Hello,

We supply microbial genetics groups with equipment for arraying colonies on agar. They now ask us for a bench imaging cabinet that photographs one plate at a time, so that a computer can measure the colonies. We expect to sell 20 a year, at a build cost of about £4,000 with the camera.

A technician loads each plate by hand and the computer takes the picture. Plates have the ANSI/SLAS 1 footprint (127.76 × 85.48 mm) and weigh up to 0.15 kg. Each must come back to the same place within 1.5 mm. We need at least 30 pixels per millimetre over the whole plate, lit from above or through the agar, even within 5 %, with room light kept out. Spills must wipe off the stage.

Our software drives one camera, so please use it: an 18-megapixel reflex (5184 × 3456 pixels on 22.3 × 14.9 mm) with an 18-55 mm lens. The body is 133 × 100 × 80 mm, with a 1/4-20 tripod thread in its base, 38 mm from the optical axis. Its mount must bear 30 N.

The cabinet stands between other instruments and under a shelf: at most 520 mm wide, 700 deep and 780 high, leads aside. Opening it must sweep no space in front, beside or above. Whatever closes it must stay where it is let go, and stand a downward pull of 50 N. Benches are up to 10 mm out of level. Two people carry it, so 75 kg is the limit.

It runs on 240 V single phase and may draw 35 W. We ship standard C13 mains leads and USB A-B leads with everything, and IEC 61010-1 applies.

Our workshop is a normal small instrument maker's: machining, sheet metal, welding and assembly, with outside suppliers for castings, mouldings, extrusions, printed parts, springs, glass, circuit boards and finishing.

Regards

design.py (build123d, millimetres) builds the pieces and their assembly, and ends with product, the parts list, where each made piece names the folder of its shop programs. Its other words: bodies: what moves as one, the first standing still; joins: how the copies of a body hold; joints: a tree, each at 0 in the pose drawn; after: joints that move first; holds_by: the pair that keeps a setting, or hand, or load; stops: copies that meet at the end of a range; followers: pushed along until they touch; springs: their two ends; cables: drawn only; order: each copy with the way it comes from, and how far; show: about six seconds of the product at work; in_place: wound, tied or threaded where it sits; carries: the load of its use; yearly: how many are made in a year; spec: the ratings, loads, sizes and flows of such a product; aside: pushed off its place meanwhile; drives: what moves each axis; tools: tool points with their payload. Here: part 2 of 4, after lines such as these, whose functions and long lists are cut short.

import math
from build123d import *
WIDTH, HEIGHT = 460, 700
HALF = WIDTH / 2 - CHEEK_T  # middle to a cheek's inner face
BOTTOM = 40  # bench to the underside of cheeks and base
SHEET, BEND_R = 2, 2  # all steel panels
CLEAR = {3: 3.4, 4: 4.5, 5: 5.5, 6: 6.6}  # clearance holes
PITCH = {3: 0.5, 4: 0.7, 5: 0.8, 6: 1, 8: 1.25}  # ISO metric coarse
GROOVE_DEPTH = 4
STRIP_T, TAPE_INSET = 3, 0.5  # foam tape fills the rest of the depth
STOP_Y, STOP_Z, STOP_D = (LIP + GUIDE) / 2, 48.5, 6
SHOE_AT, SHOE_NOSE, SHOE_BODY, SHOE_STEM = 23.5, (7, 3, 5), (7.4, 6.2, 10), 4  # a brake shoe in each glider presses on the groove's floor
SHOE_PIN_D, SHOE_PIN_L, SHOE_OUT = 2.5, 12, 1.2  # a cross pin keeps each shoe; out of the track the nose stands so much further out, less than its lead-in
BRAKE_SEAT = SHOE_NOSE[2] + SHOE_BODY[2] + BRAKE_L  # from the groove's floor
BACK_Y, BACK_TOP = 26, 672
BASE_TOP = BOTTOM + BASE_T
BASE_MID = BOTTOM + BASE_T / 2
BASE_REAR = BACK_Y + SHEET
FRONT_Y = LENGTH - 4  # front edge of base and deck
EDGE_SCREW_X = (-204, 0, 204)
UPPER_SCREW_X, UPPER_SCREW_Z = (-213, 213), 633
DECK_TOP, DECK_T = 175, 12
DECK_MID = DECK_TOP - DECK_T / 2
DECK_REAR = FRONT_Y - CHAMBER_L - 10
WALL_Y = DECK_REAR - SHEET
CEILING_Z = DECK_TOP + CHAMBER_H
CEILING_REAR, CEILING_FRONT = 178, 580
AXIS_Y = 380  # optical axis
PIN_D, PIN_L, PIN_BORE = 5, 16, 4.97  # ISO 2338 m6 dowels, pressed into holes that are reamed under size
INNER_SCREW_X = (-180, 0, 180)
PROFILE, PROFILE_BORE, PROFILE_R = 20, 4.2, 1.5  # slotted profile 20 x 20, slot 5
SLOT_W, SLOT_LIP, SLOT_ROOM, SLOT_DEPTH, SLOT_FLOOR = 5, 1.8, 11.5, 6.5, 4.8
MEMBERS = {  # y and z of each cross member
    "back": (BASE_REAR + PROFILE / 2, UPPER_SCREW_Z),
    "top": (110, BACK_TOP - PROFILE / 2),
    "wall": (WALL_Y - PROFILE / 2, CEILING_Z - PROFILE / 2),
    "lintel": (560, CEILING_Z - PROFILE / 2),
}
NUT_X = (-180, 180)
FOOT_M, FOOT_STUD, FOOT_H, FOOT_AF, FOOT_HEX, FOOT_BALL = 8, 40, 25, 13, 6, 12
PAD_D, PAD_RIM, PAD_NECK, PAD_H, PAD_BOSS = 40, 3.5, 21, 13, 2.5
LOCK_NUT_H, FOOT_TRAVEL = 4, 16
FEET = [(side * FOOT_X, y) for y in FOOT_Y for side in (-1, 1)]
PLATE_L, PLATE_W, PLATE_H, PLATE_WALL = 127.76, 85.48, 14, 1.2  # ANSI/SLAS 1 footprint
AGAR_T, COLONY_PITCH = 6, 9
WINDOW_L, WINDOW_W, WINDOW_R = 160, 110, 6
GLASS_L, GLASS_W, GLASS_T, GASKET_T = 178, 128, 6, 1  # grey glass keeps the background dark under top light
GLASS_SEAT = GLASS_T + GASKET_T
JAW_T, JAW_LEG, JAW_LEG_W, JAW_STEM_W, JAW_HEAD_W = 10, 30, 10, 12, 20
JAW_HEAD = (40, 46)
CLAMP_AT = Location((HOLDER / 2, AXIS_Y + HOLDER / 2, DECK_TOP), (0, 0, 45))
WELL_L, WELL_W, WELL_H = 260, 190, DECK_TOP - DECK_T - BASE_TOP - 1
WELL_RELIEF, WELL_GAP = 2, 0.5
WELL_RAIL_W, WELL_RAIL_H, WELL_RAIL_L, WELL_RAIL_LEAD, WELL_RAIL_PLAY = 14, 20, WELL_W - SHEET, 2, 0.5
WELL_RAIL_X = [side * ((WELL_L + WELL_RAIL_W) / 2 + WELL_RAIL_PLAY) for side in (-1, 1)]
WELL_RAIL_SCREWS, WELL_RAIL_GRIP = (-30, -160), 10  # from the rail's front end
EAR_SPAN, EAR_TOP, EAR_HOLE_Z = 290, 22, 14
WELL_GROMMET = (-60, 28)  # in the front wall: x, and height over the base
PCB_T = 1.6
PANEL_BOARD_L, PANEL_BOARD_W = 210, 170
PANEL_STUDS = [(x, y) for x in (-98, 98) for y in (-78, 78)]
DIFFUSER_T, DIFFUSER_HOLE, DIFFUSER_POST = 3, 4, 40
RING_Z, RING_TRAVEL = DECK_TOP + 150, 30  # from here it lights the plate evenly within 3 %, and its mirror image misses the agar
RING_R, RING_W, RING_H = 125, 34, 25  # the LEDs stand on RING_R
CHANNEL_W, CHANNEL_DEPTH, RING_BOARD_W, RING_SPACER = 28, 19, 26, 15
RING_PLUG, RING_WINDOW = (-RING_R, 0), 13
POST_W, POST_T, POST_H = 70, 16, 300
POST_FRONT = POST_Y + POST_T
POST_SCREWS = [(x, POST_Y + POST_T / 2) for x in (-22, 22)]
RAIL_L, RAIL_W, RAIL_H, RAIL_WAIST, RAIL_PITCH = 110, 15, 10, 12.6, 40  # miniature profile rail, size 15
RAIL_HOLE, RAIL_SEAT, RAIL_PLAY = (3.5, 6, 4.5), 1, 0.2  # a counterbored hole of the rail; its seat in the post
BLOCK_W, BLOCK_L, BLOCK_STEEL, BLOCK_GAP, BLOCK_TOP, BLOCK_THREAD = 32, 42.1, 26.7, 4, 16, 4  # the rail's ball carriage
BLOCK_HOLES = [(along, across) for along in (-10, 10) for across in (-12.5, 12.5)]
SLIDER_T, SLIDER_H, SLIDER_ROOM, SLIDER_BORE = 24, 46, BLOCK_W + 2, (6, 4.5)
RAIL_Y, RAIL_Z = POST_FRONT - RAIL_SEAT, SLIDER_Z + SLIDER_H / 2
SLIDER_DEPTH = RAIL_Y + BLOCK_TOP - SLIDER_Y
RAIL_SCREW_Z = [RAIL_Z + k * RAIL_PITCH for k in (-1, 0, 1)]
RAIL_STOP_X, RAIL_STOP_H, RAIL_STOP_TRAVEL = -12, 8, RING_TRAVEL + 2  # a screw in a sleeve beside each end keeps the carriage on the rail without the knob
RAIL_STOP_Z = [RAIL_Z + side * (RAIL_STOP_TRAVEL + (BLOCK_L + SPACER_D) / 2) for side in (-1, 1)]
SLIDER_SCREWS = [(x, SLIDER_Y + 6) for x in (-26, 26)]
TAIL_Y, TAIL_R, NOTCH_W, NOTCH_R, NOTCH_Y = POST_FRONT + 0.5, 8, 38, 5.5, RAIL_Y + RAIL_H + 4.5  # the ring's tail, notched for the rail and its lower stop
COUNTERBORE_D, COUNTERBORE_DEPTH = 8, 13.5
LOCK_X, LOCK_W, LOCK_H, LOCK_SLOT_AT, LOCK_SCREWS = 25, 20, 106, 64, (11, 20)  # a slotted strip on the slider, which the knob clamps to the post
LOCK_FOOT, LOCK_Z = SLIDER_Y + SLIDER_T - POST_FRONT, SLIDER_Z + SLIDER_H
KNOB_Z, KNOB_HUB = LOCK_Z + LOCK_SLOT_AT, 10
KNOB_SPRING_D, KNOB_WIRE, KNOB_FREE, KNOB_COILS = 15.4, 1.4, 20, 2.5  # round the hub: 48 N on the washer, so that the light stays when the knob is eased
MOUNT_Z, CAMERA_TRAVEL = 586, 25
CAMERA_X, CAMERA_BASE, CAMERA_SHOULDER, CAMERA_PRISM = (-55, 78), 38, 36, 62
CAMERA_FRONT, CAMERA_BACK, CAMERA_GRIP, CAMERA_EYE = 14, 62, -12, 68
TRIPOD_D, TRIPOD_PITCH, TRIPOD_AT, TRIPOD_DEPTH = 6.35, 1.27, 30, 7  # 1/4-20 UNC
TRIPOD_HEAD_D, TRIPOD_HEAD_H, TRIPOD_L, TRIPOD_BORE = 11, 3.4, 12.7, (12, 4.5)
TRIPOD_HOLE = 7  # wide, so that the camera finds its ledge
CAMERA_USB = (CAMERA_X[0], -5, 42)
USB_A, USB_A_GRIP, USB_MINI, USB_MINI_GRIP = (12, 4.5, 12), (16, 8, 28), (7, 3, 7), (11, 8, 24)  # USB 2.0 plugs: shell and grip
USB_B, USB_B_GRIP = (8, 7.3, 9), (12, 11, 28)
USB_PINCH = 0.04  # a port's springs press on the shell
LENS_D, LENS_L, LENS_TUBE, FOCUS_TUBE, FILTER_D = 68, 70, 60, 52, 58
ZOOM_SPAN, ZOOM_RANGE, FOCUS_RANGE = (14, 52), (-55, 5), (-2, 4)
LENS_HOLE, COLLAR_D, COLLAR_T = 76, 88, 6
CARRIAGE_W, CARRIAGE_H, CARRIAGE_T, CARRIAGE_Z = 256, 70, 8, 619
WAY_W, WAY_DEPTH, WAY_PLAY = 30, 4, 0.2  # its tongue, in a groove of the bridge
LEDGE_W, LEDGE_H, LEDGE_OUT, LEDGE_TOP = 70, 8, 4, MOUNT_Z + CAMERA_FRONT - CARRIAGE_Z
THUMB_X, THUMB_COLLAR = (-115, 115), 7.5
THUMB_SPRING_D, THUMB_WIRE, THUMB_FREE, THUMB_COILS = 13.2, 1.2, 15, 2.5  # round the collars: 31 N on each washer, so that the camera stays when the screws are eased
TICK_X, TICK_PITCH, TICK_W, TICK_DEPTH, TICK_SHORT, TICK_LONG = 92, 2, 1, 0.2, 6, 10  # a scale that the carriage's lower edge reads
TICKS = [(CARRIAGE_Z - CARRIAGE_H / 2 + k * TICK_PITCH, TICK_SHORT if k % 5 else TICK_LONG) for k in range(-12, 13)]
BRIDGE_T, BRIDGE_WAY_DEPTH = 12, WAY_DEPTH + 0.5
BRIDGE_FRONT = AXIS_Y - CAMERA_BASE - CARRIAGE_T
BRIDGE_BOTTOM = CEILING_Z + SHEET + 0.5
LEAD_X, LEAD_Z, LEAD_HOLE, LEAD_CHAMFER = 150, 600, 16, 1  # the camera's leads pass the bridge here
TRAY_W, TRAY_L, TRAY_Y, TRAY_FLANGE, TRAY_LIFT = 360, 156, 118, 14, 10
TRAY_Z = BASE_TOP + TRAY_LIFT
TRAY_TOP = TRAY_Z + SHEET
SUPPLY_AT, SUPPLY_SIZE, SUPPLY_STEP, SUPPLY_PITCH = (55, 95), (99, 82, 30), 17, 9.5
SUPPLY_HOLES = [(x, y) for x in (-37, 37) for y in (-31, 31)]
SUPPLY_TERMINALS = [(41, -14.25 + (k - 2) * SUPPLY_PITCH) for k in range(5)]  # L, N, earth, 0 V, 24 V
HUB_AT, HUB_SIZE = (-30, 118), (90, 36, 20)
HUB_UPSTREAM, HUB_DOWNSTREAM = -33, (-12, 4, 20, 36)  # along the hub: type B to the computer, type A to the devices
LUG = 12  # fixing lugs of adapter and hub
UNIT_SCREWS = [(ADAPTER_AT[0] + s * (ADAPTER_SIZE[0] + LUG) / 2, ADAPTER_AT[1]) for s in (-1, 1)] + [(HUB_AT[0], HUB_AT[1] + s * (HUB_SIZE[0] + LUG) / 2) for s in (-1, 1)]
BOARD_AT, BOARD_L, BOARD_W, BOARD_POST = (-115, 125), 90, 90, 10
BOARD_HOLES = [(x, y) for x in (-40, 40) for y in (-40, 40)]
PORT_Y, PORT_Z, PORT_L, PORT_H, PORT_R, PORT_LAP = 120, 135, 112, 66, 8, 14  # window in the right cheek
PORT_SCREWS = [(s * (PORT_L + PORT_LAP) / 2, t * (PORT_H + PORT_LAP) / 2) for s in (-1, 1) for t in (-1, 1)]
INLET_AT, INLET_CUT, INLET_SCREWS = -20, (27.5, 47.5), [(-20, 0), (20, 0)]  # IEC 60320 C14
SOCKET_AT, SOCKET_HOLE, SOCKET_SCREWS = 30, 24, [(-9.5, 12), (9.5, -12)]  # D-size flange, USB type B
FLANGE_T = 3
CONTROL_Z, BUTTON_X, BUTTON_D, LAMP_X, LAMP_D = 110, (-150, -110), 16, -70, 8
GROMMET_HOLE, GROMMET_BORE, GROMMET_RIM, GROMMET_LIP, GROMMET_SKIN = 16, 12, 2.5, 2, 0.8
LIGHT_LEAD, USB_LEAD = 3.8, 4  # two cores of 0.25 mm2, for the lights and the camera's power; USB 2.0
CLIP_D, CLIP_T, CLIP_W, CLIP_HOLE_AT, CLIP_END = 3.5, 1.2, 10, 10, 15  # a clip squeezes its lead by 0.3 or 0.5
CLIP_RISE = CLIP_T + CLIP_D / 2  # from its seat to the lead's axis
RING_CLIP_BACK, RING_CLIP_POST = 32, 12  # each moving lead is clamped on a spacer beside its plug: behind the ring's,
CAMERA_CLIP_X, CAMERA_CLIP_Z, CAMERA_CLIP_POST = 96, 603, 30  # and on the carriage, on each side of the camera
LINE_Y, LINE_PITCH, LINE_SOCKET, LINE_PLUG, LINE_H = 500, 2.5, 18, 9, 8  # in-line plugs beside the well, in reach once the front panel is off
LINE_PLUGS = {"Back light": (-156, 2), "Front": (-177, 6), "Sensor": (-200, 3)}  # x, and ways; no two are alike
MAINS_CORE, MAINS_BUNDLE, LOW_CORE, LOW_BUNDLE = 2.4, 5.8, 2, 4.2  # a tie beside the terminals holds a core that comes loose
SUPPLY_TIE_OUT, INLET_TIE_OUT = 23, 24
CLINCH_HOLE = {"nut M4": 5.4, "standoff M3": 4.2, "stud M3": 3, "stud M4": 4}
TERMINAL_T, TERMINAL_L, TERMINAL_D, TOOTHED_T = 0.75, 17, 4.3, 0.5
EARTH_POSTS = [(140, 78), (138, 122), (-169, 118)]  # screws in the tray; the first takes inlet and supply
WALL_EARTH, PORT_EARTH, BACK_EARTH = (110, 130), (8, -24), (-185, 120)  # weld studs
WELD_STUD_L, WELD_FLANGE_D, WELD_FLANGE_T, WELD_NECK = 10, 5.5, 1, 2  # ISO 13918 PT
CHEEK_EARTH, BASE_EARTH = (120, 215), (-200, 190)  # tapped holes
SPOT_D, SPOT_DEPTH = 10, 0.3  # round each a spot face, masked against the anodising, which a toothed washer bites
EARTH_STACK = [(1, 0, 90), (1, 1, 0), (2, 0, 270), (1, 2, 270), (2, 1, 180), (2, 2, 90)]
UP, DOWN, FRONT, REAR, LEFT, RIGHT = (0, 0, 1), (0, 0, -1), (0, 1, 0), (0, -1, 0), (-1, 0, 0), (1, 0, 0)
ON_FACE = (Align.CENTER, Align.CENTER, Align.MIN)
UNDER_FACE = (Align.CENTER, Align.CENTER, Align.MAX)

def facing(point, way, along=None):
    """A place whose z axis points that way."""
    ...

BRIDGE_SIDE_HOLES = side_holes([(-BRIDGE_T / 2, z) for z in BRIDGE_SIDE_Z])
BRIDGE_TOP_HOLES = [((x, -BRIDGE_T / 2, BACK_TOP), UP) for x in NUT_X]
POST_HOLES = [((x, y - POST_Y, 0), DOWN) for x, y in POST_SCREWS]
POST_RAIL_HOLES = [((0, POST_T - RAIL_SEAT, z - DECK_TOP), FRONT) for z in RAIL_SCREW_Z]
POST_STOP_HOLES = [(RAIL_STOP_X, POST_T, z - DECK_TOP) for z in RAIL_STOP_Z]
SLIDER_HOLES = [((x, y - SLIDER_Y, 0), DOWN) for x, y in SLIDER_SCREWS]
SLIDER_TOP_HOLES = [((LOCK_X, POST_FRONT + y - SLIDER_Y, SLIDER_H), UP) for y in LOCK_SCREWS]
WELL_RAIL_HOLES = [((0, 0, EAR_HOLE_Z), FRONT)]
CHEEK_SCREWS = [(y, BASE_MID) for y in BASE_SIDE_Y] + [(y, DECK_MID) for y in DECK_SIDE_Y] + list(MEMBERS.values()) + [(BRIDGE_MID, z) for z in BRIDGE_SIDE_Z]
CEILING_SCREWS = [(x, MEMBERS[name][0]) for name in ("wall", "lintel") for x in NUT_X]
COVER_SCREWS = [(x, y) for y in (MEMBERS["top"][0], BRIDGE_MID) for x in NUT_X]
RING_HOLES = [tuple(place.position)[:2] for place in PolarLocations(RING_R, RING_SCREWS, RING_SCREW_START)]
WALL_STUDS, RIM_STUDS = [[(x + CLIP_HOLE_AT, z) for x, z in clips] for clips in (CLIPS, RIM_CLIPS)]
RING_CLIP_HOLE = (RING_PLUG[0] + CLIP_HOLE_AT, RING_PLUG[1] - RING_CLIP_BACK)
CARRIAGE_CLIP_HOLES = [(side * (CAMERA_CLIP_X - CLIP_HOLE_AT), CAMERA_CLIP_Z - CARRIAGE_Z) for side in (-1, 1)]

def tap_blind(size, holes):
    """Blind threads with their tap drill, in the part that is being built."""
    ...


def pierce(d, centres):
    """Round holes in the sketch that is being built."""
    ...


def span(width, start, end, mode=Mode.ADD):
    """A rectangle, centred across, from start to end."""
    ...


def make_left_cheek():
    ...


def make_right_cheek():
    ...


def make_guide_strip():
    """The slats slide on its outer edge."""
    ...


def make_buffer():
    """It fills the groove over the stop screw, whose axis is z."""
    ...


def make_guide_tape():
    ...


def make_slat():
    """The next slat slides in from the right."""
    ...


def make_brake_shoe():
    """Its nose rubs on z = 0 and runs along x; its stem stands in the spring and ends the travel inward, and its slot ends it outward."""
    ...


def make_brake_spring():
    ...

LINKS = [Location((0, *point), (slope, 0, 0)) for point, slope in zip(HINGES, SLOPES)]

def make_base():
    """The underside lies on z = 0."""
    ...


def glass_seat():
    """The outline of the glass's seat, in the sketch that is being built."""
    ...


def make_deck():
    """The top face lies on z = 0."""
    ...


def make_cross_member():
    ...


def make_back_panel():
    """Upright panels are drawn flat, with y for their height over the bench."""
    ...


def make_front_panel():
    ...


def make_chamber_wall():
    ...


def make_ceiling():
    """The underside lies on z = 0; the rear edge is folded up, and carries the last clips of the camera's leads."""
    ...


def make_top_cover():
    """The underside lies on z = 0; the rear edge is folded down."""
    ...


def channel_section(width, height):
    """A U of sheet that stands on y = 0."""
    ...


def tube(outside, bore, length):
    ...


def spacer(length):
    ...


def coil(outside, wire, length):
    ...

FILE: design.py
# ================================================================ Lights
def make_light_well():
    """A matt black box, folded from one blank, round the back light."""
    flat_l, flat_w = WELL_L - 2 * (SHEET + BEND_R + WELL_RELIEF), WELL_W - 2 * (SHEET + BEND_R + WELL_RELIEF)
    rise = SHEET + BEND_R + WELL_RELIEF
    with BuildPart() as part:
        extrude(Plane.YZ * channel_section(WELL_W, WELL_H), amount=flat_l / 2, both=True)
        extrude(Plane.XZ * channel_section(WELL_L, WELL_H), amount=flat_w / 2, both=True)
        with BuildSketch(Plane.XY.offset(rise)):  # over the bends the walls widen, to close the corners
            with GridLocations(0, WELL_W - SHEET, 1, 2):
                Rectangle(WELL_L, SHEET)
            with GridLocations(WELL_L - SHEET, 0, 2, 1):
                Rectangle(SHEET, WELL_W - 2 * (SHEET + WELL_GAP))
        extrude(amount=WELL_H - rise)
        with BuildSketch(Plane.XZ.offset(-WELL_W / 2)):  # ears
            span(EAR_SPAN, rise, EAR_TOP)
        extrude(amount=SHEET)
        with Locations(*[facing((x, WELL_W / 2, EAR_HOLE_Z), FRONT) for x in WELL_RAIL_X]):
            Hole(CLEAR[4] / 2, SHEET)
        with Locations(*PANEL_STUDS):
            Hole(CLINCH_HOLE["stud M3"] / 2)
        with Locations(facing((WELL_GROMMET[0], WELL_W / 2, WELL_GROMMET[1]), FRONT)):
            Hole(GROMMET_HOLE / 2, SHEET)
    return part.part


def make_well_rail():
    """It runs back from its front end, which lies on y = 0."""
    with BuildPart() as part:
        with BuildSketch() as outline:
            span(WELL_RAIL_W, -WELL_RAIL_L, 0)
            chamfer(outline.vertices().group_by(Axis.Y)[-1], WELL_RAIL_LEAD)
        extrude(amount=WELL_RAIL_H)
        with Locations(*[(0, y, WELL_RAIL_H) for y in WELL_RAIL_SCREWS]):
            CounterBoreHole(CLEAR[4] / 2, COUNTERBORE_D / 2, WELL_RAIL_H - WELL_RAIL_GRIP)
        tap_blind(4, WELL_RAIL_HOLES)
    return part.part


def holed_plate(length, width, thickness, d, centres):
    with BuildPart() as part:
        with BuildSketch():
            RectangleRounded(length, width, 3)
            pierce(d, centres)
        extrude(amount=thickness)
    return part.part


def make_back_light_board():
    return holed_plate(PANEL_BOARD_L, PANEL_BOARD_W, PCB_T, 3.2, PANEL_STUDS)


def make_back_diffuser():
    return holed_plate(PANEL_BOARD_L, PANEL_BOARD_W, DIFFUSER_T, DIFFUSER_HOLE, PANEL_STUDS)


def make_control_board():
    return holed_plate(BOARD_L, BOARD_W, PCB_T, 3.2, BOARD_HOLES)


def annulus(width):
    """A band on the LED circle, in the sketch that is being built."""
    Circle(RING_R + width / 2)
    Circle(RING_R - width / 2, mode=Mode.SUBTRACT)


def make_ring_housing():
    """A channel that opens downward, with a tail toward the post."""
    with BuildPart() as part:
        with BuildSketch() as outline:
            Circle(RING_R + RING_W / 2)
            span(POST_W, TAIL_Y - AXIS_Y, 0)
            corners = outline.vertices().filter_by(lambda v: abs(abs(v.X) - POST_W / 2) < 0.01).group_by(Axis.Y)
            fillet(corners[1], TAIL_R)
            with Locations((0, NOTCH_Y - AXIS_Y)):
                RectangleRounded(NOTCH_W, 2 * NOTCH_W, NOTCH_R, align=(Align.CENTER, Align.MAX), mode=Mode.SUBTRACT)
            fillet(outline.vertices().group_by(Axis.Y)[0], 3)
            Circle(RING_R - RING_W / 2, mode=Mode.SUBTRACT)
            pierce(3, RING_HOLES)
            pierce(4, [RING_CLIP_HOLE])
            pierce(RING_WINDOW, [RING_PLUG])
        extrude(amount=RING_H)
        with BuildSketch():
            annulus(CHANNEL_W)
        extrude(amount=CHANNEL_DEPTH, mode=Mode.SUBTRACT)
        with Locations(*[facing((x, y - AXIS_Y, 0), DOWN) for x, y in SLIDER_SCREWS]):
            CounterBoreHole(CLEAR[4] / 2, COUNTERBORE_D / 2, COUNTERBORE_DEPTH)
    return part.part


def flat_ring(width, thickness, hole):
    with BuildPart() as part:
        with BuildSketch():
            annulus(width)
            pierce(hole, RING_HOLES)
        extrude(amount=thickness)
    return part.part


def make_ring_board():
    return flat_ring(RING_BOARD_W, PCB_T, 3.2)


def make_ring_diffuser():
    return flat_ring(RING_BOARD_W, DIFFUSER_T, DIFFUSER_HOLE)


def make_light_post():
    """It stands on z = 0 with its back on y = 0."""
    with BuildPart() as part:
        with BuildSketch():
            span(POST_W, 0, POST_T)
            span(RAIL_W + RAIL_PLAY, POST_T - RAIL_SEAT, POST_T, Mode.SUBTRACT)
        extrude(amount=POST_H)
        with Locations(facing((LOCK_X, POST_T, KNOB_Z - DECK_TOP), FRONT)):
            Hole(6 / 2)
        with Locations(*[facing(point, FRONT) for point in POST_STOP_HOLES]):
            Hole(4 / 2)
        tap_blind(3, POST_RAIL_HOLES)
        tap_blind(5, POST_HOLES)
    return part.part


def make_light_slider():
    """A U over the rail's carriage; the ring hangs under its legs."""
    with BuildPart() as part:
        with BuildSketch():
            span(POST_W, 0, SLIDER_T)
            span(SLIDER_ROOM, 0, SLIDER_DEPTH, Mode.SUBTRACT)
        extrude(amount=SLIDER_H)
        with Locations(*[facing((across, SLIDER_T, SLIDER_H / 2 + along), FRONT) for along, across in BLOCK_HOLES]):
            CounterBoreHole(CLEAR[3] / 2, SLIDER_BORE[0] / 2, SLIDER_BORE[1])
        tap_blind(4, SLIDER_HOLES)
        tap_blind(3, SLIDER_TOP_HOLES)
    return part.part


def make_lock_strip():
    """It slides on the post at y = 0, and its foot stands on the slider; the slot's ends are the light's stops."""
    with BuildPart() as part:
        with BuildSketch(Plane.YZ) as section:
            Rectangle(LOCK_FOOT, SHEET, align=Align.MIN)
            Rectangle(SHEET, LOCK_H, align=Align.MIN)
            fillet(section.vertices().sort_by_distance((SHEET, SHEET))[0], BEND_R)
            fillet(section.vertices().sort_by_distance((0, 0))[0], BEND_R + SHEET)
        extrude(amount=LOCK_W / 2, both=True)
        with BuildSketch(Plane.XZ):
            with Locations((0, LOCK_SLOT_AT)):
                SlotCenterToCenter(2 * RING_TRAVEL, CLEAR[6], rotation=90)
        extrude(amount=-SHEET, mode=Mode.SUBTRACT)
        with Locations(*[(0, y) for y in LOCK_SCREWS]):
            Hole(CLEAR[3] / 2)
    return part.part


def make_knob_spring():
    return coil(KNOB_SPRING_D, KNOB_WIRE, KNOB_HUB)


# ================================================================ Camera mount
def make_camera_bridge():
    """The front face lies on y = 0."""
    with BuildPart() as part:
        with BuildSketch(Plane.XZ):
            span(2 * HALF, BRIDGE_BOTTOM, BACK_TOP)
            pierce(5, [(x, CARRIAGE_Z) for x in THUMB_X])
            pierce(LEAD_HOLE, [(side * LEAD_X, LEAD_Z) for side in (-1, 1)])
        extrude(amount=BRIDGE_T)
        chamfer(part.edges().filter_by(GeomType.CIRCLE).group_by(SortBy.RADIUS)[-1], LEAD_CHAMFER)
        with BuildSketch(Plane.XZ):
            span(WAY_W + WAY_PLAY, BRIDGE_BOTTOM, BACK_TOP)
        extrude(amount=BRIDGE_WAY_DEPTH, mode=Mode.SUBTRACT)
        with BuildSketch(Plane.XZ):
            for z, length in TICKS:
                with Locations((TICK_X + length / 2, z)):
                    SlotCenterToCenter(length, TICK_W)
        extrude(amount=TICK_DEPTH, mode=Mode.SUBTRACT)
        tap_blind(5, BRIDGE_SIDE_HOLES)
        tap_blind(4, BRIDGE_TOP_HOLES)
    return part.part


def make_camera_carriage():
    """The sliding face lies on y = 0, with the tongue behind it and the camera's ledge in front."""
    with BuildPart() as part:
        with BuildSketch(Plane.XZ):
            RectangleRounded(CARRIAGE_W, CARRIAGE_H, 5)
            with Locations(*[(x, 0) for x in THUMB_X]):
                SlotOverall(2 * CAMERA_TRAVEL + CLEAR[5], CLEAR[5], rotation=90, mode=Mode.SUBTRACT)
            pierce(4, CARRIAGE_CLIP_HOLES)
        extrude(amount=-CARRIAGE_T)
        with BuildSketch(Plane.XZ):
            Rectangle(WAY_W, CARRIAGE_H)
        extrude(amount=WAY_DEPTH)
        with BuildSketch(Plane.XZ.offset(-CARRIAGE_T)):
            span(LEDGE_W, LEDGE_TOP - LEDGE_H, LEDGE_TOP)
        extrude(amount=-LEDGE_OUT)
        with Locations(facing((0, -WAY_DEPTH, MOUNT_Z + TRIPOD_AT - CARRIAGE_Z), REAR)):
            CounterBoreHole(TRIPOD_HOLE / 2, TRIPOD_BORE[0] / 2, TRIPOD_BORE[1])
    return part.part


def make_thumb_spring():
    return coil(THUMB_SPRING_D, THUMB_WIRE, THUMB_COLLAR)


def make_lens_collar():
    """A light trap that stands just clear of the zoom ring."""
    return tube(COLLAR_D, LENS_D + 0.4, COLLAR_T)


# ================================================================ Bought parts
SCREW_HEADS = {("button", 3): (5.7, 1.65), ("button", 4): (7.6, 2.2), ("button", 5): (9.5, 2.75), ("cap", 3): (5.5, 3), ("cap", 4): (7, 4),
               ("pan", 2.9): (5.5, 2.4), ("pan", 3): (5.6, 2.4), ("pan", 4): (8, 3.1), ("pan", 6): (12, 4.6), ("button", TRIPOD_D): (TRIPOD_HEAD_D, TRIPOD_HEAD_H)}
NUTS = {3: (5.5, 2.4), 4: (7, 3.2), 5: (8, 2.5), 8: (13, LOCK_NUT_H)}  # across flats, height
WASHERS = {3: (3.2, 7, 0.5), 4: (4.3, 9, 0.8), 5: (5.3, 15, 1), 6: (6.4, 18, 1.6)}  # ISO 7089 for M3 and M4, ISO 7093 for the others


def make_screw(kind, d, length):
    head, high = SCREW_HEADS[kind, d]
    with BuildPart() as part:
        Cylinder(head / 2, high, align=ON_FACE)
        fillet(part.edges().sort_by(Axis.Z)[-1], high * {"cap": 0.1, "pan": 0.55, "button": 0.8}[kind])
        Cylinder(d / 2, length, align=UNDER_FACE)
        chamfer(part.edges().sort_by(Axis.Z)[0], 0.12 * d)
        with BuildSketch(Plane.XY.offset(high)):
            if kind == "pan":  # cross recess
                Rectangle(0.52 * head, 0.12 * head)
                Rectangle(0.12 * head, 0.52 * head)
            else:
                RegularPolygon(d * (0.375 if kind == "cap" else 0.3), 6, major_radius=False)
        extrude(amount=-0.6 * high, mode=Mode.SUBTRACT)
    return part.part


def make_tapping_screw(d=2.9, length=9.5, point=2.3):
    with BuildPart() as part:
        add(make_screw("pan", d, length - point + 0.12 * d))
        with Locations((0, 0, -length)):
            Cone(0.1 * d, d / 2, point, align=ON_FACE)
    return part.part


def make_countersunk_screw(d=3, length=10, head=6.7):
    with BuildPart() as part:
        Cone(d / 2, head / 2, (head - d) / 2, align=UNDER_FACE)
        Cylinder(d / 2, length, align=UNDER_FACE)
        with BuildSketch():
            RegularPolygon(d / 3, 6, major_radius=False)
        extrude(amount=-d / 2, mode=Mode.SUBTRACT)
    return part.part


def hexagon(flats, bore, height):
    with BuildPart() as part:
        with BuildSketch():
            RegularPolygon(flats / 2, 6, major_radius=False)
            Circle(bore / 2, mode=Mode.SUBTRACT)
        extrude(amount=height)
    return part.part


def make_nut(d):
    return hexagon(NUTS[d][0], d, NUTS[d][1])


def make_nylon_nut(d, height):
    flats, body = NUTS[d]
    with BuildPart() as part:
        add(make_nut(d))
        with Locations((0, 0, body)):
            Cone(0.47 * flats, 0.4 * flats, height - body, align=ON_FACE)
        Hole(d / 2)
    return part.part


def make_washer(d):
    bore, outside, thickness = WASHERS[d]
    return tube(outside, bore, thickness)


def make_toothed_washer():
    with BuildPart() as part:
        with BuildSketch():
            Circle(8 / 2)
            Circle(4.3 / 2, mode=Mode.SUBTRACT)
            with PolarLocations(8 / 2, 8):
                Rectangle(2, 1.2, mode=Mode.SUBTRACT)
        extrude(amount=TOOTHED_T)
    return part.part


def make_pin(d, length, edge):
    with BuildPart() as part:
        Cylinder(d / 2, length, align=ON_FACE)
        chamfer(part.edges().filter_by(GeomType.CIRCLE), edge)
    return part.part


def make_spring_pin(wall=0.5, slot=0.3):
    """It is driven in until its end lies on z = 0."""
    with BuildPart() as part:
        Cylinder(SHOE_PIN_D / 2, SHOE_PIN_L, align=UNDER_FACE)
        chamfer(part.edges().filter_by(GeomType.CIRCLE), wall / 2)
        Hole(SHOE_PIN_D / 2 - wall)
        Box(slot, SHOE_PIN_D, SHOE_PIN_L, align=(Align.CENTER, Align.MAX, Align.MAX), mode=Mode.SUBTRACT)
    return part.part


def make_stud(d, length):
    with BuildPart() as part:
        Cylinder(d / 2, length, align=ON_FACE)
        chamfer(part.edges().sort_by(Axis.Z)[-1], 0.12 * d)
    return part.part


def make_weld_stud(d=4):
    with BuildPart() as part:
        Cylinder(WELD_FLANGE_D / 2, WELD_FLANGE_T, align=ON_FACE)
        Cylinder(d / 2 - PITCH[d] / 3, WELD_NECK, align=ON_FACE)
        with Locations((0, 0, WELD_NECK)):
            Cylinder(d / 2, WELD_STUD_L - WELD_NECK, align=ON_FACE)
        chamfer(part.edges().sort_by(Axis.Z)[-1], 0.1 * d)
    return part.part


def make_clinch_nut():
    with BuildPart() as part:
        Cylinder(7.9 / 2, 2, align=ON_FACE)
        Cylinder(CLINCH_HOLE["nut M4"] / 2, 0.9, align=UNDER_FACE)
        Hole(4 / 2)
    return part.part

def make_slot_nut(length=11.5, end=4):
    """The shoulders bear on z = 0, and the slot runs along x."""
    half = [(2.4, 0.8), (2.4, 0), (4, 0), (4, -2.4), (2.7, -3.7)]
    with BuildPart() as part:
        with BuildSketch(Plane.YZ.offset(-end)):
            Polygon(*reversed(half), *[(-u, v) for u, v in half], align=None)
        extrude(amount=length, dir=RIGHT)
        with Locations((length - end - 1.6, 0, -3.5)):  # sprung ball
            Sphere(1)
        Hole(4 / 2)
    return part.part


def make_standoff(flats=5.5, depth=8):
    with BuildPart() as part:
        Cylinder(0.59 * flats, DIFFUSER_POST, align=ON_FACE)
        chamfer(part.edges().filter_by(GeomType.CIRCLE), 0.08 * flats)
        with BuildSketch():
            RegularPolygon(flats / 2, 6, major_radius=False, rotation=30)
        extrude(amount=DIFFUSER_POST, mode=Mode.INTERSECT)
        with Locations(facing((0, 0, 0), DOWN), (0, 0, DIFFUSER_POST)):
            Hole(3 / 2, depth)
    return part.part


def make_foot_stud():
    """Foot and pad are drawn from the bench."""
    ball = PAD_H - FOOT_BALL / 4
    with BuildPart() as part:
        with BuildSketch(Plane.XY.offset(FOOT_H)):
            Circle(FOOT_M / 2)
        extrude(amount=FOOT_STUD)
        chamfer(part.edges().sort_by(Axis.Z)[-1], 0.75)
        with BuildSketch(Plane.XY.offset(FOOT_H)):
            RegularPolygon(FOOT_AF / 2, 6, major_radius=False, rotation=30)
        extrude(amount=-FOOT_HEX)
        with Locations((0, 0, ball)):
            Sphere(FOOT_BALL / 2)
            Cylinder(FOOT_M / 2, FOOT_H - FOOT_HEX - ball, align=ON_FACE)
    return part.part


def make_foot_pad():
    with BuildPart() as part:
        with BuildSketch(Plane.XZ) as section:
            Polygon((0, 0), (PAD_D / 2, 0), (PAD_D / 2, PAD_RIM), (PAD_NECK / 2, PAD_H - PAD_BOSS), (PAD_NECK / 2, PAD_H), (0, PAD_H), align=None)
            fillet(section.vertices().filter_by(lambda v: v.X > 1 and v.Y > 1), 1.2)
        revolve(axis=Axis.Z)
        with Locations((0, 0, PAD_H - FOOT_BALL / 4)):
            Sphere(FOOT_BALL / 2 + 0.03, mode=Mode.SUBTRACT)
    return part.part


def make_thumb_screw(d, length, head, disc, height):
    with BuildPart() as part:
        with BuildSketch(Plane.XY.offset(height)):
            Circle(head / 2)
            with PolarLocations(head / 2, 30):
                Rectangle(0.7, 0.7, rotation=45, mode=Mode.SUBTRACT)
        extrude(amount=-disc)
        Cylinder(d, height - disc, align=ON_FACE)
        Cylinder(d / 2, length, align=UNDER_FACE)
    return part.part


def make_star_knob(across=32, height=21, hub=12, stud=16):
    with BuildPart() as part:
        with BuildSketch(Plane.XY.offset(KNOB_HUB)) as star:
            Circle(across / 2)
            with PolarLocations(across * 0.56, 7):
                Circle(across * 0.15, mode=Mode.SUBTRACT)
            fillet(star.vertices(), across * 0.06)
        extrude(amount=height - KNOB_HUB)
        fillet(part.faces().sort_by(Axis.Z)[-1].edges(), 1.5)
        Cylinder(hub / 2, KNOB_HUB, align=ON_FACE)
        Cylinder(6 / 2, stud, align=UNDER_FACE)
    return part.part


def rail_section(play=0):
    """The profile rail from its end, grown by the play."""
    wide, waist = RAIL_W / 2 + play, RAIL_WAIST / 2 + play
    half = [(wide, -play), (wide, 4.5), (waist, 5.8), (waist, 6.8), (wide, 8), (wide, RAIL_H - 0.5 + play), (wide - 0.5, RAIL_H + play)]
    with BuildSketch(Plane.YZ) as section:
        Polygon(*half, *[(-u, v) for u, v in reversed(half)], align=None)
    return section.sketch


def make_light_rail():
    """It lies on z = 0 and runs along x."""
    hole, head, sink = RAIL_HOLE
    with BuildPart() as part:
        extrude(rail_section(), amount=RAIL_L / 2, both=True)
        with Locations(*[(z - RAIL_Z, 0, RAIL_H) for z in RAIL_SCREW_Z]):
            CounterBoreHole(hole / 2, head / 2, sink)
    return part.part


def make_rail_carriage():
    with BuildPart() as part:
        with Locations((0, 0, BLOCK_GAP)):
            Box(BLOCK_STEEL, BLOCK_W, BLOCK_TOP - BLOCK_GAP, align=ON_FACE)
            Box(BLOCK_L, BLOCK_W - 1, BLOCK_TOP - BLOCK_GAP - 0.6, align=ON_FACE)  # end caps
        extrude(rail_section(0.15), amount=BLOCK_L, both=True, mode=Mode.SUBTRACT)
        with Locations(*[(*centre, BLOCK_TOP) for centre in BLOCK_HOLES]):
            Hole(3 / 2, BLOCK_THREAD)
    return part.part


def make_stage_glass():
    with BuildPart() as part:
        with BuildSketch():
            RectangleRounded(GLASS_L, GLASS_W, WINDOW_R)
        extrude(amount=GLASS_T)
    return part.part


def make_glass_sealant():
    """It is gunned in round glass and gasket, and struck off level."""
    with BuildPart() as part:
        with BuildSketch():
            glass_seat()
            RectangleRounded(GLASS_L, GLASS_W, WINDOW_R, mode=Mode.SUBTRACT)
        extrude(amount=GLASS_SEAT)
    return part.part


def make_agar_dish():
    with BuildPart() as part:
        with BuildSketch():
            RectangleRounded(PLATE_L, PLATE_W, 3.2)
        extrude(amount=PLATE_H)
        with BuildSketch(Plane.XY.offset(PLATE_WALL)):
            RectangleRounded(PLATE_L - 2 * PLATE_WALL, PLATE_W - 2 * PLATE_WALL, 2)
        extrude(amount=PLATE_H, mode=Mode.SUBTRACT)
    return part.part


def make_agar():
    with BuildPart() as part:
        with BuildSketch(Plane.XY.offset(PLATE_WALL)):
            RectangleRounded(PLATE_L - 2 * PLATE_WALL, PLATE_W - 2 * PLATE_WALL, 2)
        extrude(amount=AGAR_T)
        with BuildSketch(Plane.XY.offset(PLATE_WALL + AGAR_T)):
            with GridLocations(COLONY_PITCH, COLONY_PITCH, 12, 8):
                RegularPolygon(2, 8)
        extrude(amount=0.8)
    return part.part


def usb_port(shell):
    """A socket under the current places, in the part that is being built."""
    Box(shell[0] - USB_PINCH, shell[1] - USB_PINCH, shell[2], align=UNDER_FACE, mode=Mode.SUBTRACT)


def make_camera_body():
    """It looks along -z from its bayonet, with its base toward -y."""
    left, right = CAMERA_X
    with BuildPart() as part:
        with BuildSketch(Plane.XY.offset(CAMERA_FRONT)) as back:
            Polygon((left, -CAMERA_BASE), (right, -CAMERA_BASE), (right, CAMERA_SHOULDER), (34, CAMERA_SHOULDER + 4), (18, CAMERA_PRISM),
                    (-18, CAMERA_PRISM), (-34, CAMERA_SHOULDER + 4), (left, CAMERA_SHOULDER - 3), align=None)
            fillet(back.vertices(), 9)
        extrude(amount=CAMERA_BACK - CAMERA_FRONT)
        fillet(part.faces().sort_by(Axis.Z)[-1].edges(), 5)
        with BuildSketch(Plane.XZ.offset(CAMERA_BASE - 2)):  # hand grip
            with Locations((right - 16, CAMERA_FRONT + 1)):
                SlotOverall(2 * (CAMERA_FRONT + 1 - CAMERA_GRIP), 30, rotation=90)
        extrude(amount=-(CAMERA_BASE + CAMERA_SHOULDER - 8))
        with BuildSketch(Plane.XY.offset(CAMERA_FRONT)):  # flash housing
            with Locations((0, CAMERA_PRISM - 14)):
                RectangleRounded(40, 22, 7)
        extrude(amount=-CAMERA_FRONT - 4, taper=6)
        Cylinder(LENS_D / 2 - 1, CAMERA_FRONT, align=ON_FACE)
        with BuildSketch(Plane.XY.offset(CAMERA_BACK)):  # eyecup
            with Locations((0, CAMERA_SHOULDER + 3)):
                RectangleRounded(34, 22, 6)
                RectangleRounded(18, 11, 2, mode=Mode.SUBTRACT)
        extrude(amount=CAMERA_EYE - CAMERA_BACK)
        with BuildSketch(Plane.XY.offset(CAMERA_BACK)):  # screen and keys
            with Locations((-6, -5)):
                RectangleRounded(74, 52, 3)
            with Locations((52, -8)):
                Circle(11)
            with Locations((52, 16)), GridLocations(14, 0, 2, 1):
                Circle(3.5)
        extrude(amount=1.5)
        with Locations(facing((46, CAMERA_SHOULDER, 40), FRONT)):  # mode dial
            Cylinder(10, 9, align=ON_FACE)
        with Locations(facing((0, -CAMERA_BASE, TRIPOD_AT), REAR)):
            Hole(TRIPOD_D / 2, TRIPOD_DEPTH)
        with Locations(facing(CAMERA_USB, LEFT, FRONT)):
            usb_port(USB_MINI)
    return part.part


def make_lens_barrel():
    start, end = ZOOM_SPAN
    with BuildPart() as part:
        with BuildSketch(Plane.XZ):
            Polygon((0, 0), (0, -start), (FOCUS_TUBE / 2 + 0.1, -start), (FOCUS_TUBE / 2 + 0.1, -end - 4), (LENS_D / 2 - 1, -end - 4), (LENS_D / 2 - 1, -end - 0.1),
                    (LENS_TUBE / 2, -end - 0.1), (LENS_TUBE / 2, 0.1 - start), (LENS_D / 2 - 1, 0.1 - start), (LENS_D / 2 - 1, 0), align=None)
        revolve(axis=Axis.Z)
    return part.part


def make_zoom_ring():
    start, end = ZOOM_SPAN
    with BuildPart() as part:
        with BuildSketch(Plane.XY.offset(-start)):
            Circle(LENS_D / 2)
            Circle(LENS_TUBE / 2 + 0.1, mode=Mode.SUBTRACT)
        extrude(amount=start - end)
        with Locations((0, 0, -(start + end) / 2)), PolarLocations(LENS_D / 2, 24):
            Box(1.6, 3, end - start - 8, mode=Mode.SUBTRACT)
    return part.part


def make_focus_group():
    rim = ZOOM_SPAN[1] + 4 - FOCUS_RANGE[0]
    with BuildPart() as part:
        with BuildSketch(Plane.XZ):
            with BuildLine():
                side = Polyline((0, 2 - LENS_L), (0, -ZOOM_SPAN[0] - 6), (FOCUS_TUBE / 2, -ZOOM_SPAN[0] - 6), (FOCUS_TUBE / 2, -rim), (FILTER_D / 2 + 1.5, -rim),
                                (FILTER_D / 2 + 1.5, -LENS_L), (FILTER_D / 2, -LENS_L), (FILTER_D / 2, 4 - LENS_L), (20, 6 - LENS_L))
                TangentArc(side @ 0, side @ 1, tangent=(1, 0))  # front element
            make_face()
        revolve(axis=Axis.Z)
    return part.part


def make_usb_plug(shell, grip):
    """The shell stands in its port below z = 0."""
    with BuildPart() as part:
        with BuildSketch():
            RectangleRounded(grip[0], grip[1], 2.4)
        extrude(amount=grip[2] - 9)
        with Locations((0, 0, grip[2] - 9)):
            Cone(3.2, 2.4, 9, align=ON_FACE)
        Box(*shell, align=UNDER_FACE)
    return part.part


def make_power_supply():
    length, width, height = SUPPLY_SIZE
    with BuildPart() as part:
        Box(length, width, 1.5, align=ON_FACE)
        with Locations((-SUPPLY_STEP / 2, 0)):
            Box(length - SUPPLY_STEP, width, height, align=ON_FACE)
            with Locations((0, 0, height)), GridLocations(8, 8, 8, 8):
                Hole(2.5, 1)
        with Locations(*SUPPLY_TERMINALS):
            Cylinder(0.35 * SUPPLY_PITCH, height - 10.5, align=ON_FACE)
            with Locations((0, 0, height - 10.5)):
                Box(0.6 * SUPPLY_PITCH, 1, 1.6, mode=Mode.SUBTRACT)
            with Locations((-1, 0)):
                Box(SUPPLY_STEP - 2, SUPPLY_PITCH, height - 13, align=ON_FACE)
                with GridLocations(0, SUPPLY_PITCH, 1, 2):
                    Box(SUPPLY_STEP - 2, 1.5, height - 5, align=ON_FACE)
        with Locations(facing((length / 2 - SUPPLY_STEP, width / 2 - 5, height / 2), RIGHT)):  # voltage trimmer
            Cylinder(2.5, 4, align=ON_FACE)
        with Locations(*SUPPLY_HOLES):
            Hole(3 / 2, 2)
    return part.part


def make_terminal_cover():
    across, corner = 5 * SUPPLY_PITCH + 1.5, (Align.MAX, Align.CENTER, Align.MAX)
    with BuildPart() as part:
        with Locations((SUPPLY_SIZE[0] / 2, SUPPLY_TERMINALS[2][1], SUPPLY_SIZE[2] - 0.5)):
            Box(SUPPLY_STEP - 0.3, across, 1.2, align=corner)
            Box(1.2, across, 7, align=corner)
    return part.part


def lugged_case(size):
    length, width, height = size
    with BuildPart() as part:
        with BuildSketch():
            RectangleRounded(length, width, 4)
        extrude(amount=height)
        fillet(part.faces().sort_by(Axis.Z)[-1].edges(), 2)
        with BuildSketch():
            RectangleRounded(length + 2 * LUG, 16, 5)
            pierce(CLEAR[4], [(side * (length + LUG) / 2, 0) for side in (-1, 1)])
        extrude(amount=SHEET)
    return part.part


def hub_port(x):
    return Location((x, 0, HUB_SIZE[2]), (0, 0, 90))


def make_usb_hub():
    with BuildPart() as part:
        add(lugged_case(HUB_SIZE))
        with Locations(hub_port(HUB_UPSTREAM)):
            usb_port(USB_B)
        with Locations(*[hub_port(x) for x in HUB_DOWNSTREAM]):
            usb_port(USB_A)
    return part.part


def countersink_m3(centres):
    with Locations(*[(u, v, FLANGE_T) for u, v in centres]):
        CounterSinkHole(CLEAR[3] / 2, 6.7 / 2, counter_sink_angle=90)


INLET_PINS = [(-7, -15.5), (7, -15.5), (0, -11.5)]  # live, neutral, earth
SWITCH_TABS = [(-4, 10.5), (4, 10.5), (-4, 17.5), (4, 17.5)]  # in, out
INLET_DEPTH, INLET_TAB, SWITCH_AT, ROCKER_TILT = 24, 8, 14, 9


def make_mains_inlet():
    with BuildPart() as part:
        with BuildSketch():
            RectangleRounded(31, 51.5, 2)
            SlotOverall(50, 10)
        extrude(amount=FLANGE_T)
        with BuildSketch():
            RectangleRounded(INLET_CUT[0] - 0.4, INLET_CUT[1] - 0.4, 2.3)
        extrude(amount=-INLET_DEPTH)
        with BuildSketch(Plane.XY.offset(FLANGE_T)):
            with Locations((0, -13.5)):
                Polygon((-12.3, -8.3), (12.3, -8.3), (12.3, 3.3), (7.3, 8.3), (-7.3, 8.3), (-12.3, 3.3), align=None)
        extrude(amount=-16.5, mode=Mode.SUBTRACT)
        with Locations(*[(u, v, -14) for u, v in INLET_PINS]):
            Box(2, 4, 15.5, align=ON_FACE)
        with Locations(*[(u, v, -INLET_DEPTH) for u, v in INLET_PINS + SWITCH_TABS]):
            Box(0.8, 4.8, INLET_TAB, align=UNDER_FACE)
        with Locations((0, SWITCH_AT, FLANGE_T)):
            Box(19.2, 13, 18, mode=Mode.SUBTRACT)
        with BuildSketch(Plane.XY.offset(FLANGE_T)):  # fuse drawer
            Rectangle(24, 8)
            Rectangle(23, 7, mode=Mode.SUBTRACT)
        extrude(amount=-1.5, mode=Mode.SUBTRACT)
        countersink_m3(INLET_SCREWS)
    return part.part


def make_mains_rocker():
    with BuildPart() as part:
        with BuildSketch(Plane.XZ):
            Polygon((-8.2, -3), (8.2, -3), (8.8, 3.2), (0, 1.8), (-8.8, 3.2), align=None)
        extrude(amount=6.3, both=True)
    return part.part


SOCKET_DEPTH = 30


def make_usb_socket():
    with BuildPart() as part:
        with BuildSketch():
            RectangleRounded(26, 31, 3.5)
        extrude(amount=FLANGE_T)
        Cylinder(SOCKET_HOLE / 2 - 0.2, SOCKET_DEPTH, align=UNDER_FACE)
        with BuildSketch(Plane.XY.offset(FLANGE_T)):
            Polygon((-4.2, -3.9), (4.2, -3.9), (4.2, 2.4), (2.7, 3.9), (-2.7, 3.9), (-4.2, 2.4), align=None)
            Rectangle(5.6, 3.2, mode=Mode.SUBTRACT)
        extrude(amount=-9, mode=Mode.SUBTRACT)
        countersink_m3(SOCKET_SCREWS)
    return part.part


BUTTON_DEPTH, BUTTON_TRAVEL, LAMP_DEPTH = 33, 2.5, 18


def make_button_body():
    with BuildPart() as part:
        Cylinder(18 / 2, 2, align=ON_FACE)
        chamfer(part.edges().sort_by(Axis.Z)[-1], 0.8)
        Cylinder(BUTTON_D / 2, 15, align=UNDER_FACE)
        Cylinder(BUTTON_D / 2 - 1, 26, align=UNDER_FACE)
        with GridLocations(4, 0, 3, 1):
            Box(0.5, 2.8, BUTTON_DEPTH, align=UNDER_FACE)
        with Locations(facing((0, 0, 2 - BUTTON_DEPTH), RIGHT)):
            Hole(0.6)
        with Locations((0, 0, -0.6 - BUTTON_TRAVEL)):
            Cylinder(12 / 2 + 0.1, 9, align=ON_FACE, mode=Mode.SUBTRACT)
    return part.part


def make_button_cap():
    with BuildPart() as part:
        with Locations((0, 0, -0.5)):
            Cylinder(12 / 2, 2.8, align=ON_FACE)
        fillet(part.edges().sort_by(Axis.Z)[-1], 0.25)
    return part.part


def make_button_nut():
    with BuildPart() as part:
        with BuildSketch(Plane.XY.offset(-SHEET)):
            RegularPolygon(18 / 2, 6, major_radius=False)
            Circle(BUTTON_D / 2 + 0.04, mode=Mode.SUBTRACT)
        extrude(amount=-3)
    return part.part


def make_status_lamp():
    with BuildPart() as part:
        Cylinder(5 / 2, 2.5, align=ON_FACE)
        fillet(part.edges().sort_by(Axis.Z)[-1], 0.95)
        Cylinder(10 / 2, 1.5, align=ON_FACE)
        Cylinder(LAMP_D / 2, LAMP_DEPTH, align=UNDER_FACE)
    return part.part


def make_grommet(hole=GROMMET_HOLE, bore=GROMMET_BORE, barb=0.8, nose=4):
    """The panel lies from z = 0 down, between the flange and a tapered nose."""
    inside, neck = bore / 2, hole / 2
    with BuildPart() as part:
        with BuildSketch(Plane.XZ) as section:
            Polygon((inside, GROMMET_LIP), (inside, -SHEET - nose), (neck - 0.5, -SHEET - nose), (neck + barb, -SHEET), (neck, -SHEET), (neck, 0),
                    (neck + GROMMET_RIM, 0), (neck + GROMMET_RIM, GROMMET_LIP), align=None)
            fillet(section.vertices().group_by(Axis.Y)[-1], 1)
        revolve(axis=Axis.Z)
    return part.part


def make_blind_grommet():
    """Its skin is pierced for one lead, and lets no light by."""
    with BuildPart() as part:
        add(make_grommet())
        with BuildSketch(Plane.XY.offset(GROMMET_LIP)):
            Circle(GROMMET_HOLE / 2)
            Circle(LIGHT_LEAD / 2, mode=Mode.SUBTRACT)
        extrude(amount=-GROMMET_SKIN)
    return part.part


def make_cable_clip():
    """The cable runs along y, and the stud stands at +x."""
    with BuildPart() as part:
        with BuildSketch(Plane.XZ):
            Rectangle(CLIP_END, 2 * CLIP_T, align=Align.MIN)
            with Locations((0, CLIP_RISE)):
                Circle(CLIP_RISE)
                Circle(CLIP_D / 2, mode=Mode.SUBTRACT)
        extrude(amount=CLIP_W / 2, both=True)
        with Locations((CLIP_HOLE_AT, 0)):
            Hole(4.4 / 2)
    return part.part


def make_cable_tie(bundle, width=2.5, head=(3.6, 5, 4.7)):
    """The bundle runs along z."""
    with BuildPart() as part:
        add(tube(bundle + 2, bundle, width).moved(Pos(0, 0, -width / 2)))
        with Locations((bundle / 2, 0)):
            Box(*head, align=(Align.MIN, Align.CENTER, Align.CENTER))
    return part.part


def plug_nose(ways, pinch=0):
    """The keyed section of an in-line plug, in the sketch that is being built."""
    Rectangle(ways * LINE_PITCH + 1 - pinch, 4 - pinch)
    with Locations((LINE_PITCH / 2, 2)):
        Rectangle(1.2 - pinch, 2 - pinch)


def make_line_socket(ways):
    """It opens toward +z, and its adhesive foot lies toward -y."""
    with BuildPart() as part:
        Box(ways * LINE_PITCH + 4, LINE_H, LINE_SOCKET, align=UNDER_FACE)
        with Locations((0, -LINE_H / 2)):
            Box(ways * LINE_PITCH + 8, 1, LINE_SOCKET, align=(Align.CENTER, Align.MIN, Align.MAX))
        with BuildSketch():
            plug_nose(ways, USB_PINCH)
        extrude(amount=-LINE_PLUG, mode=Mode.SUBTRACT)
    return part.part


def make_line_plug(ways):
    """Its nose stands in the socket below z = 0."""
    with BuildPart() as part:
        Box(ways * LINE_PITCH + 3, LINE_H - 2, LINE_PLUG, align=ON_FACE)
        with BuildSketch():
            plug_nose(ways)
        extrude(amount=-LINE_PLUG)
    return part.part


def make_ring_terminal():
    """The wire leaves along +x."""
    with BuildPart() as part:
        with BuildSketch():
            Circle(8 / 2)
            Rectangle(8, 2.8, align=(Align.MIN, Align.CENTER))
            Circle(4.3 / 2, mode=Mode.SUBTRACT)
        extrude(amount=TERMINAL_T)
        with Locations(facing((7, 0, TERMINAL_D / 2), RIGHT)):
            Cylinder(TERMINAL_D / 2, TERMINAL_L - 7, align=ON_FACE)
    return part.part


# ================================================================ Places
MOUNT = Pos(0, AXIS_Y, MOUNT_Z)
RING = Pos(0, AXIS_Y, RING_Z)
WELL = Pos(0, AXIS_Y, BASE_TOP)
PORT = facing((HALF, PORT_Y, PORT_Z), RIGHT, FRONT)
INLET = PORT * Pos(INLET_AT, 0)
HUB = Location((*HUB_AT, TRAY_TOP), (0, 0, 90))
HUB_PORTS = [HUB * hub_port(x) for x in (HUB_UPSTREAM, HUB_DOWNSTREAM[0], HUB_DOWNSTREAM[-1])]  # computer, control board, camera
HANDLE = LINKS[-1]
SHOES = [HANDLE * facing((side * (HALF + GROOVE_DEPTH), SHOE_AT, 0), (side, 0, 0), FRONT) for side in (-1, 1)]
BRAKES = [shoe * Pos(0, 0, -BRAKE_SEAT) for shoe in SHOES]
RAIL = facing((0, RAIL_Y, RAIL_Z), FRONT, UP)
RAIL_STOPS = [facing((RAIL_STOP_X, POST_FRONT, z), FRONT) for z in RAIL_STOP_Z]
KNOB_SEAT = facing((LOCK_X, POST_FRONT + SHEET, KNOB_Z), FRONT)
THUMB_SEATS = [facing((x, BRIDGE_FRONT + CARRIAGE_T, CARRIAGE_Z), FRONT) for x in THUMB_X]
KNOB = KNOB_SEAT * Pos(0, 0, WASHERS[6][2])
THUMBS = [seat * Pos(0, 0, WASHERS[5][2]) for seat in THUMB_SEATS]
RING_CLAMP = RING * Pos(*RING_CLIP_HOLE, RING_H + RING_CLIP_POST)  # on top of each clip's spacer, with x away from the lead
CAMERA_CLAMPS = [facing((x, BRIDGE_FRONT + CARRIAGE_T + CAMERA_CLIP_POST, CARRIAGE_Z + z), FRONT, LEFT if x > 0 else RIGHT) for x, z in CARRIAGE_CLIP_HOLES]
CLAMPS, ON_CLIP = [RING_CLAMP, *CAMERA_CLAMPS], Pos(0, 0, 2 * CLIP_T)
FIXED_CLIPS = [facing((x, WALL_Y, z), REAR, RIGHT) for x, z in WALL_STUDS] + [facing((x, CEILING_REAR, CEILING_Z + z), REAR, RIGHT) for x, z in RIM_STUDS]
LINES = {name: facing((x, LINE_Y + LINE_SOCKET, BASE_TOP + LINE_H / 2), FRONT, LEFT) for name, (x, _) in LINE_PLUGS.items()}
SUPPLY_WIRE_X, SUPPLY_WIRE_Z = SUPPLY_AT[0] + SUPPLY_TERMINALS[0][0] + 3.3, TRAY_TOP + SUPPLY_SIZE[2] - 11.5
SUPPLY_TIES = [facing((SUPPLY_WIRE_X + SUPPLY_TIE_OUT, SUPPLY_AT[1] + SUPPLY_TERMINALS[k][1] + SUPPLY_PITCH / 2, SUPPLY_WIRE_Z), RIGHT, UP) for k in (0, 3)]  # mains, 24 V
INLET_TIE = INLET * facing((0, (INLET_PINS[0][1] + SWITCH_TABS[0][1]) / 2, -INLET_DEPTH - INLET_TAB - INLET_TIE_OUT), FRONT, DOWN)
BOARD_Z = TRAY_Z + BOARD_POST
SPRING = CLAMP_AT * facing((JAW_HEAD[1], 0, JAW_T / 2), RIGHT)
POSTS = [Pos(x, y, TRAY_TOP + TOOTHED_T) for x, y in EARTH_POSTS]  # over the first toothed washer
POST_NUTS = [POSTS[0] * Pos(0, 0, TERMINAL_T), *POSTS[1:]]  # the inlet's lug has a nut of its own
MAINS_LUGS = [POSTS[0], POST_NUTS[0] * Location((0, 0, NUTS[4][1]), (0, 0, 180))]
TRAY_LUGS = [POST_NUTS[post] * Location((0, 0, NUTS[4][1] + level * TERMINAL_T), (0, 0, turn)) for post, level, turn in EARTH_STACK]
EARTH_STUDS = [facing((WALL_EARTH[0], WALL_Y, WALL_EARTH[1]), REAR, DOWN), PORT * facing((*PORT_EARTH, -SHEET), DOWN, REAR),
               facing((BACK_EARTH[0], BASE_REAR, BACK_EARTH[1]), FRONT, UP)]
EARTH_SPOTS = [place * Pos(0, 0, -SPOT_DEPTH) for place in (
    facing((HALF, *CHEEK_EARTH), LEFT, REAR), facing((-HALF, *CHEEK_EARTH), RIGHT, DOWN), facing((*BASE_EARTH, BASE_TOP), UP, REAR))]
WALL_LUGS = [stud * Pos(0, 0, WELD_FLANGE_T) for stud in EARTH_STUDS] + [spot * Pos(0, 0, TOOTHED_T) for spot in EARTH_SPOTS]
TOP_LUGS = [MAINS_LUGS[1], TRAY_LUGS[3], TRAY_LUGS[5]]
ON_LUG, ON_WASHER = Pos(0, 0, TERMINAL_T), Pos(0, 0, TERMINAL_T + TOOTHED_T)


def upright(y):
    """The place of a panel whose front face lies at y."""
    return facing((0, y, 0), REAR, RIGHT)


def in_slot(member, way, x):
    """The place of a slot nut in that face of a cross member, with its long end toward the middle."""
    centre = Vector(x, *MEMBERS[member])
    return facing(centre + Vector(way) * (PROFILE / 2 - SLOT_LIP), way, LEFT if x > 0 else RIGHT)


SLOT_NUTS = [("back", REAR, x) for x in UPPER_SCREW_X] + [(member, way, x) for member, way in (("top", UP), ("wall", UP), ("wall", FRONT), ("lintel", UP)) for x in NUT_X]

if __name__ == "__main__":
    slat, member, strip, tape = make_slat(), make_cross_member(), make_guide_strip(), make_guide_tape()
    foot_stud, foot_pad, slot_nut, clip = make_foot_stud(), make_foot_pad(), make_slot_nut(), make_cable_clip()
    cheek_screw, stop_screw, panel_screw = make_screw("button", 5, 20), make_screw("pan", STOP_D, 10), make_screw("pan", 4, 8)
    cover_screw, cap_screw, countersunk = make_screw("button", 4, 8), make_screw("cap", 4, 20), make_countersunk_screw()
    supply_screw, board_screw, ring_screw = make_screw("pan", 3, 4), make_screw("button", 3, 8), make_screw("button", 3, 25)
    nut3, clip_nut, nut4, lock_nut, clinch_nut = make_nylon_nut(3, 4), make_nylon_nut(4, 5), make_nut(4), make_nut(8), make_clinch_nut()
    earth_screw, weld_stud, blind_grommet = make_screw("pan", 4, 16), make_weld_stud(), make_blind_grommet()
    washer3, washer5, toothed_washer = make_washer(3), make_washer(5), make_toothed_washer()
    stud3, stud4, pin, terminal = make_stud(3, 10), make_stud(4, 12), make_pin(PIN_D, PIN_L, 0.5), make_ring_terminal()
    tray_spacer, ring_spacer = spacer(TRAY_LIFT), tube(6, 3.2, RING_SPACER)
    board_post, diffuser_post = tube(CLINCH_HOLE["standoff M3"], 3, BOARD_POST), make_standoff()
    thumb_screw, small_thumb_screw = make_thumb_screw(5, 20, 20, 4, THUMB_COLLAR + 4), make_thumb_screw(4, 8, 16, 3.5, 9.5)
    buffer, stop_sleeve, camera_clip_post, washer4 = make_buffer(), spacer(RAIL_STOP_H), spacer(CAMERA_CLIP_POST), make_washer(4)
    shoe, brake_spring, shoe_pin, tapping_screw = make_brake_shoe(), make_brake_spring(), make_spring_pin(), make_tapping_screw()
    well_rail, rail_screw, thumb_spring = make_well_rail(), make_screw("cap", 3, 10), make_thumb_spring()
    usb_plug, mains_tie, clip_screw = make_usb_plug(USB_A, USB_A_GRIP), make_cable_tie(MAINS_BUNDLE), make_screw("cap", 4, 40)
    button, button_cap, button_nut = make_button_body(), make_button_cap(), make_button_nut()
    assembly = Compound(children=[
        Pos(0, 0, BOTTOM) * make_base(),  # Base-1
        Pos(-HALF, 0, 0) * make_left_cheek(),  # Left cheek-1
        Pos(HALF, 0, 0) * make_right_cheek(),  # Right cheek-1
        *[facing((x, 0, 0), RIGHT, FRONT) * strip for x in (-HALF - STRIP_T, HALF)],  # Guide strip
        *[facing((x, 0, 0), RIGHT, FRONT) * tape for x in (-HALF - GROOVE_DEPTH, HALF + STRIP_T)],  # Guide tape
        *[facing((x, STOP_Y, STOP_Z), RIGHT, FRONT) * buffer for x in (-HALF - GROOVE_DEPTH, HALF)],  # Buffer
        Pos(0, 0, DECK_TOP) * make_deck(),  # Deck-1
        *[Pos(0, y, z) * member for y, z in MEMBERS.values()],  # Cross member
        *[in_slot(*seat) * slot_nut for seat in SLOT_NUTS],  # Slot nut
        Pos(0, BRIDGE_FRONT, 0) * make_camera_bridge(),  # Camera bridge-1
        upright(BASE_REAR) * make_back_panel(),  # Back panel-1
        upright(FRONT_Y + SHEET) * make_front_panel(),  # Front panel-1
        upright(DECK_REAR) * make_chamber_wall(),  # Chamber wall-1
        Pos(0, 0, CEILING_Z) * make_ceiling(),  # Ceiling-1
        Pos(0, 0, BACK_TOP) * make_top_cover(),  # Top cover-1
        *[facing((side * WIDTH / 2, y, z), (side, 0, 0)) * cheek_screw for side in (-1, 1) for y, z in CHEEK_SCREWS],  # Frame screw
        *[facing((x, y, DECK_TOP - DECK_T), DOWN) * cheek_screw for x, y in POST_SCREWS],  # Frame screw
        *[facing((side * WIDTH / 2, STOP_Y, STOP_Z), (side, 0, 0)) * stop_screw for side in (-1, 1)],  # Stop screw
        *[facing((x, BACK_Y, BASE_MID), REAR) * panel_screw for x in EDGE_SCREW_X],  # Panel screw
        *[facing((x, BACK_Y, UPPER_SCREW_Z), REAR) * panel_screw for x in UPPER_SCREW_X],  # Panel screw
        *[facing((x, FRONT_Y + SHEET, z), FRONT) * panel_screw for x in EDGE_SCREW_X for z in (BASE_MID, DECK_MID)],  # Panel screw
        *[facing((x, WALL_Y, DECK_MID), REAR) * cover_screw for x in INNER_SCREW_X],  # Cover screw

        *[facing((x, DECK_REAR, MEMBERS["wall"][1]), FRONT) * cover_screw for x in NUT_X],  # Cover screw
        *[Pos(x, y, CEILING_Z + SHEET) * cover_screw for x, y in CEILING_SCREWS],  # Cover screw
        *[Pos(x, y, BACK_TOP + SHEET) * cover_screw for x, y in COVER_SCREWS],  # Cover screw
        *[Pos(x, y, TRAY_TOP + SHEET) * cover_screw for x, y in UNIT_SCREWS],  # Cover screw
        *[PORT * facing((u, v, -SHEET), DOWN) * cover_screw for u, v in PORT_SCREWS],  # Cover screw
        *[Pos(x, y, 0) * foot_stud for x, y in FEET],  # Foot stud
        *[Pos(x, y, 0) * foot_pad for x, y in FEET],  # Foot pad
        *[Pos(x, y, BOTTOM - LOCK_NUT_H) * lock_nut for x, y in FEET],  # Lock nut
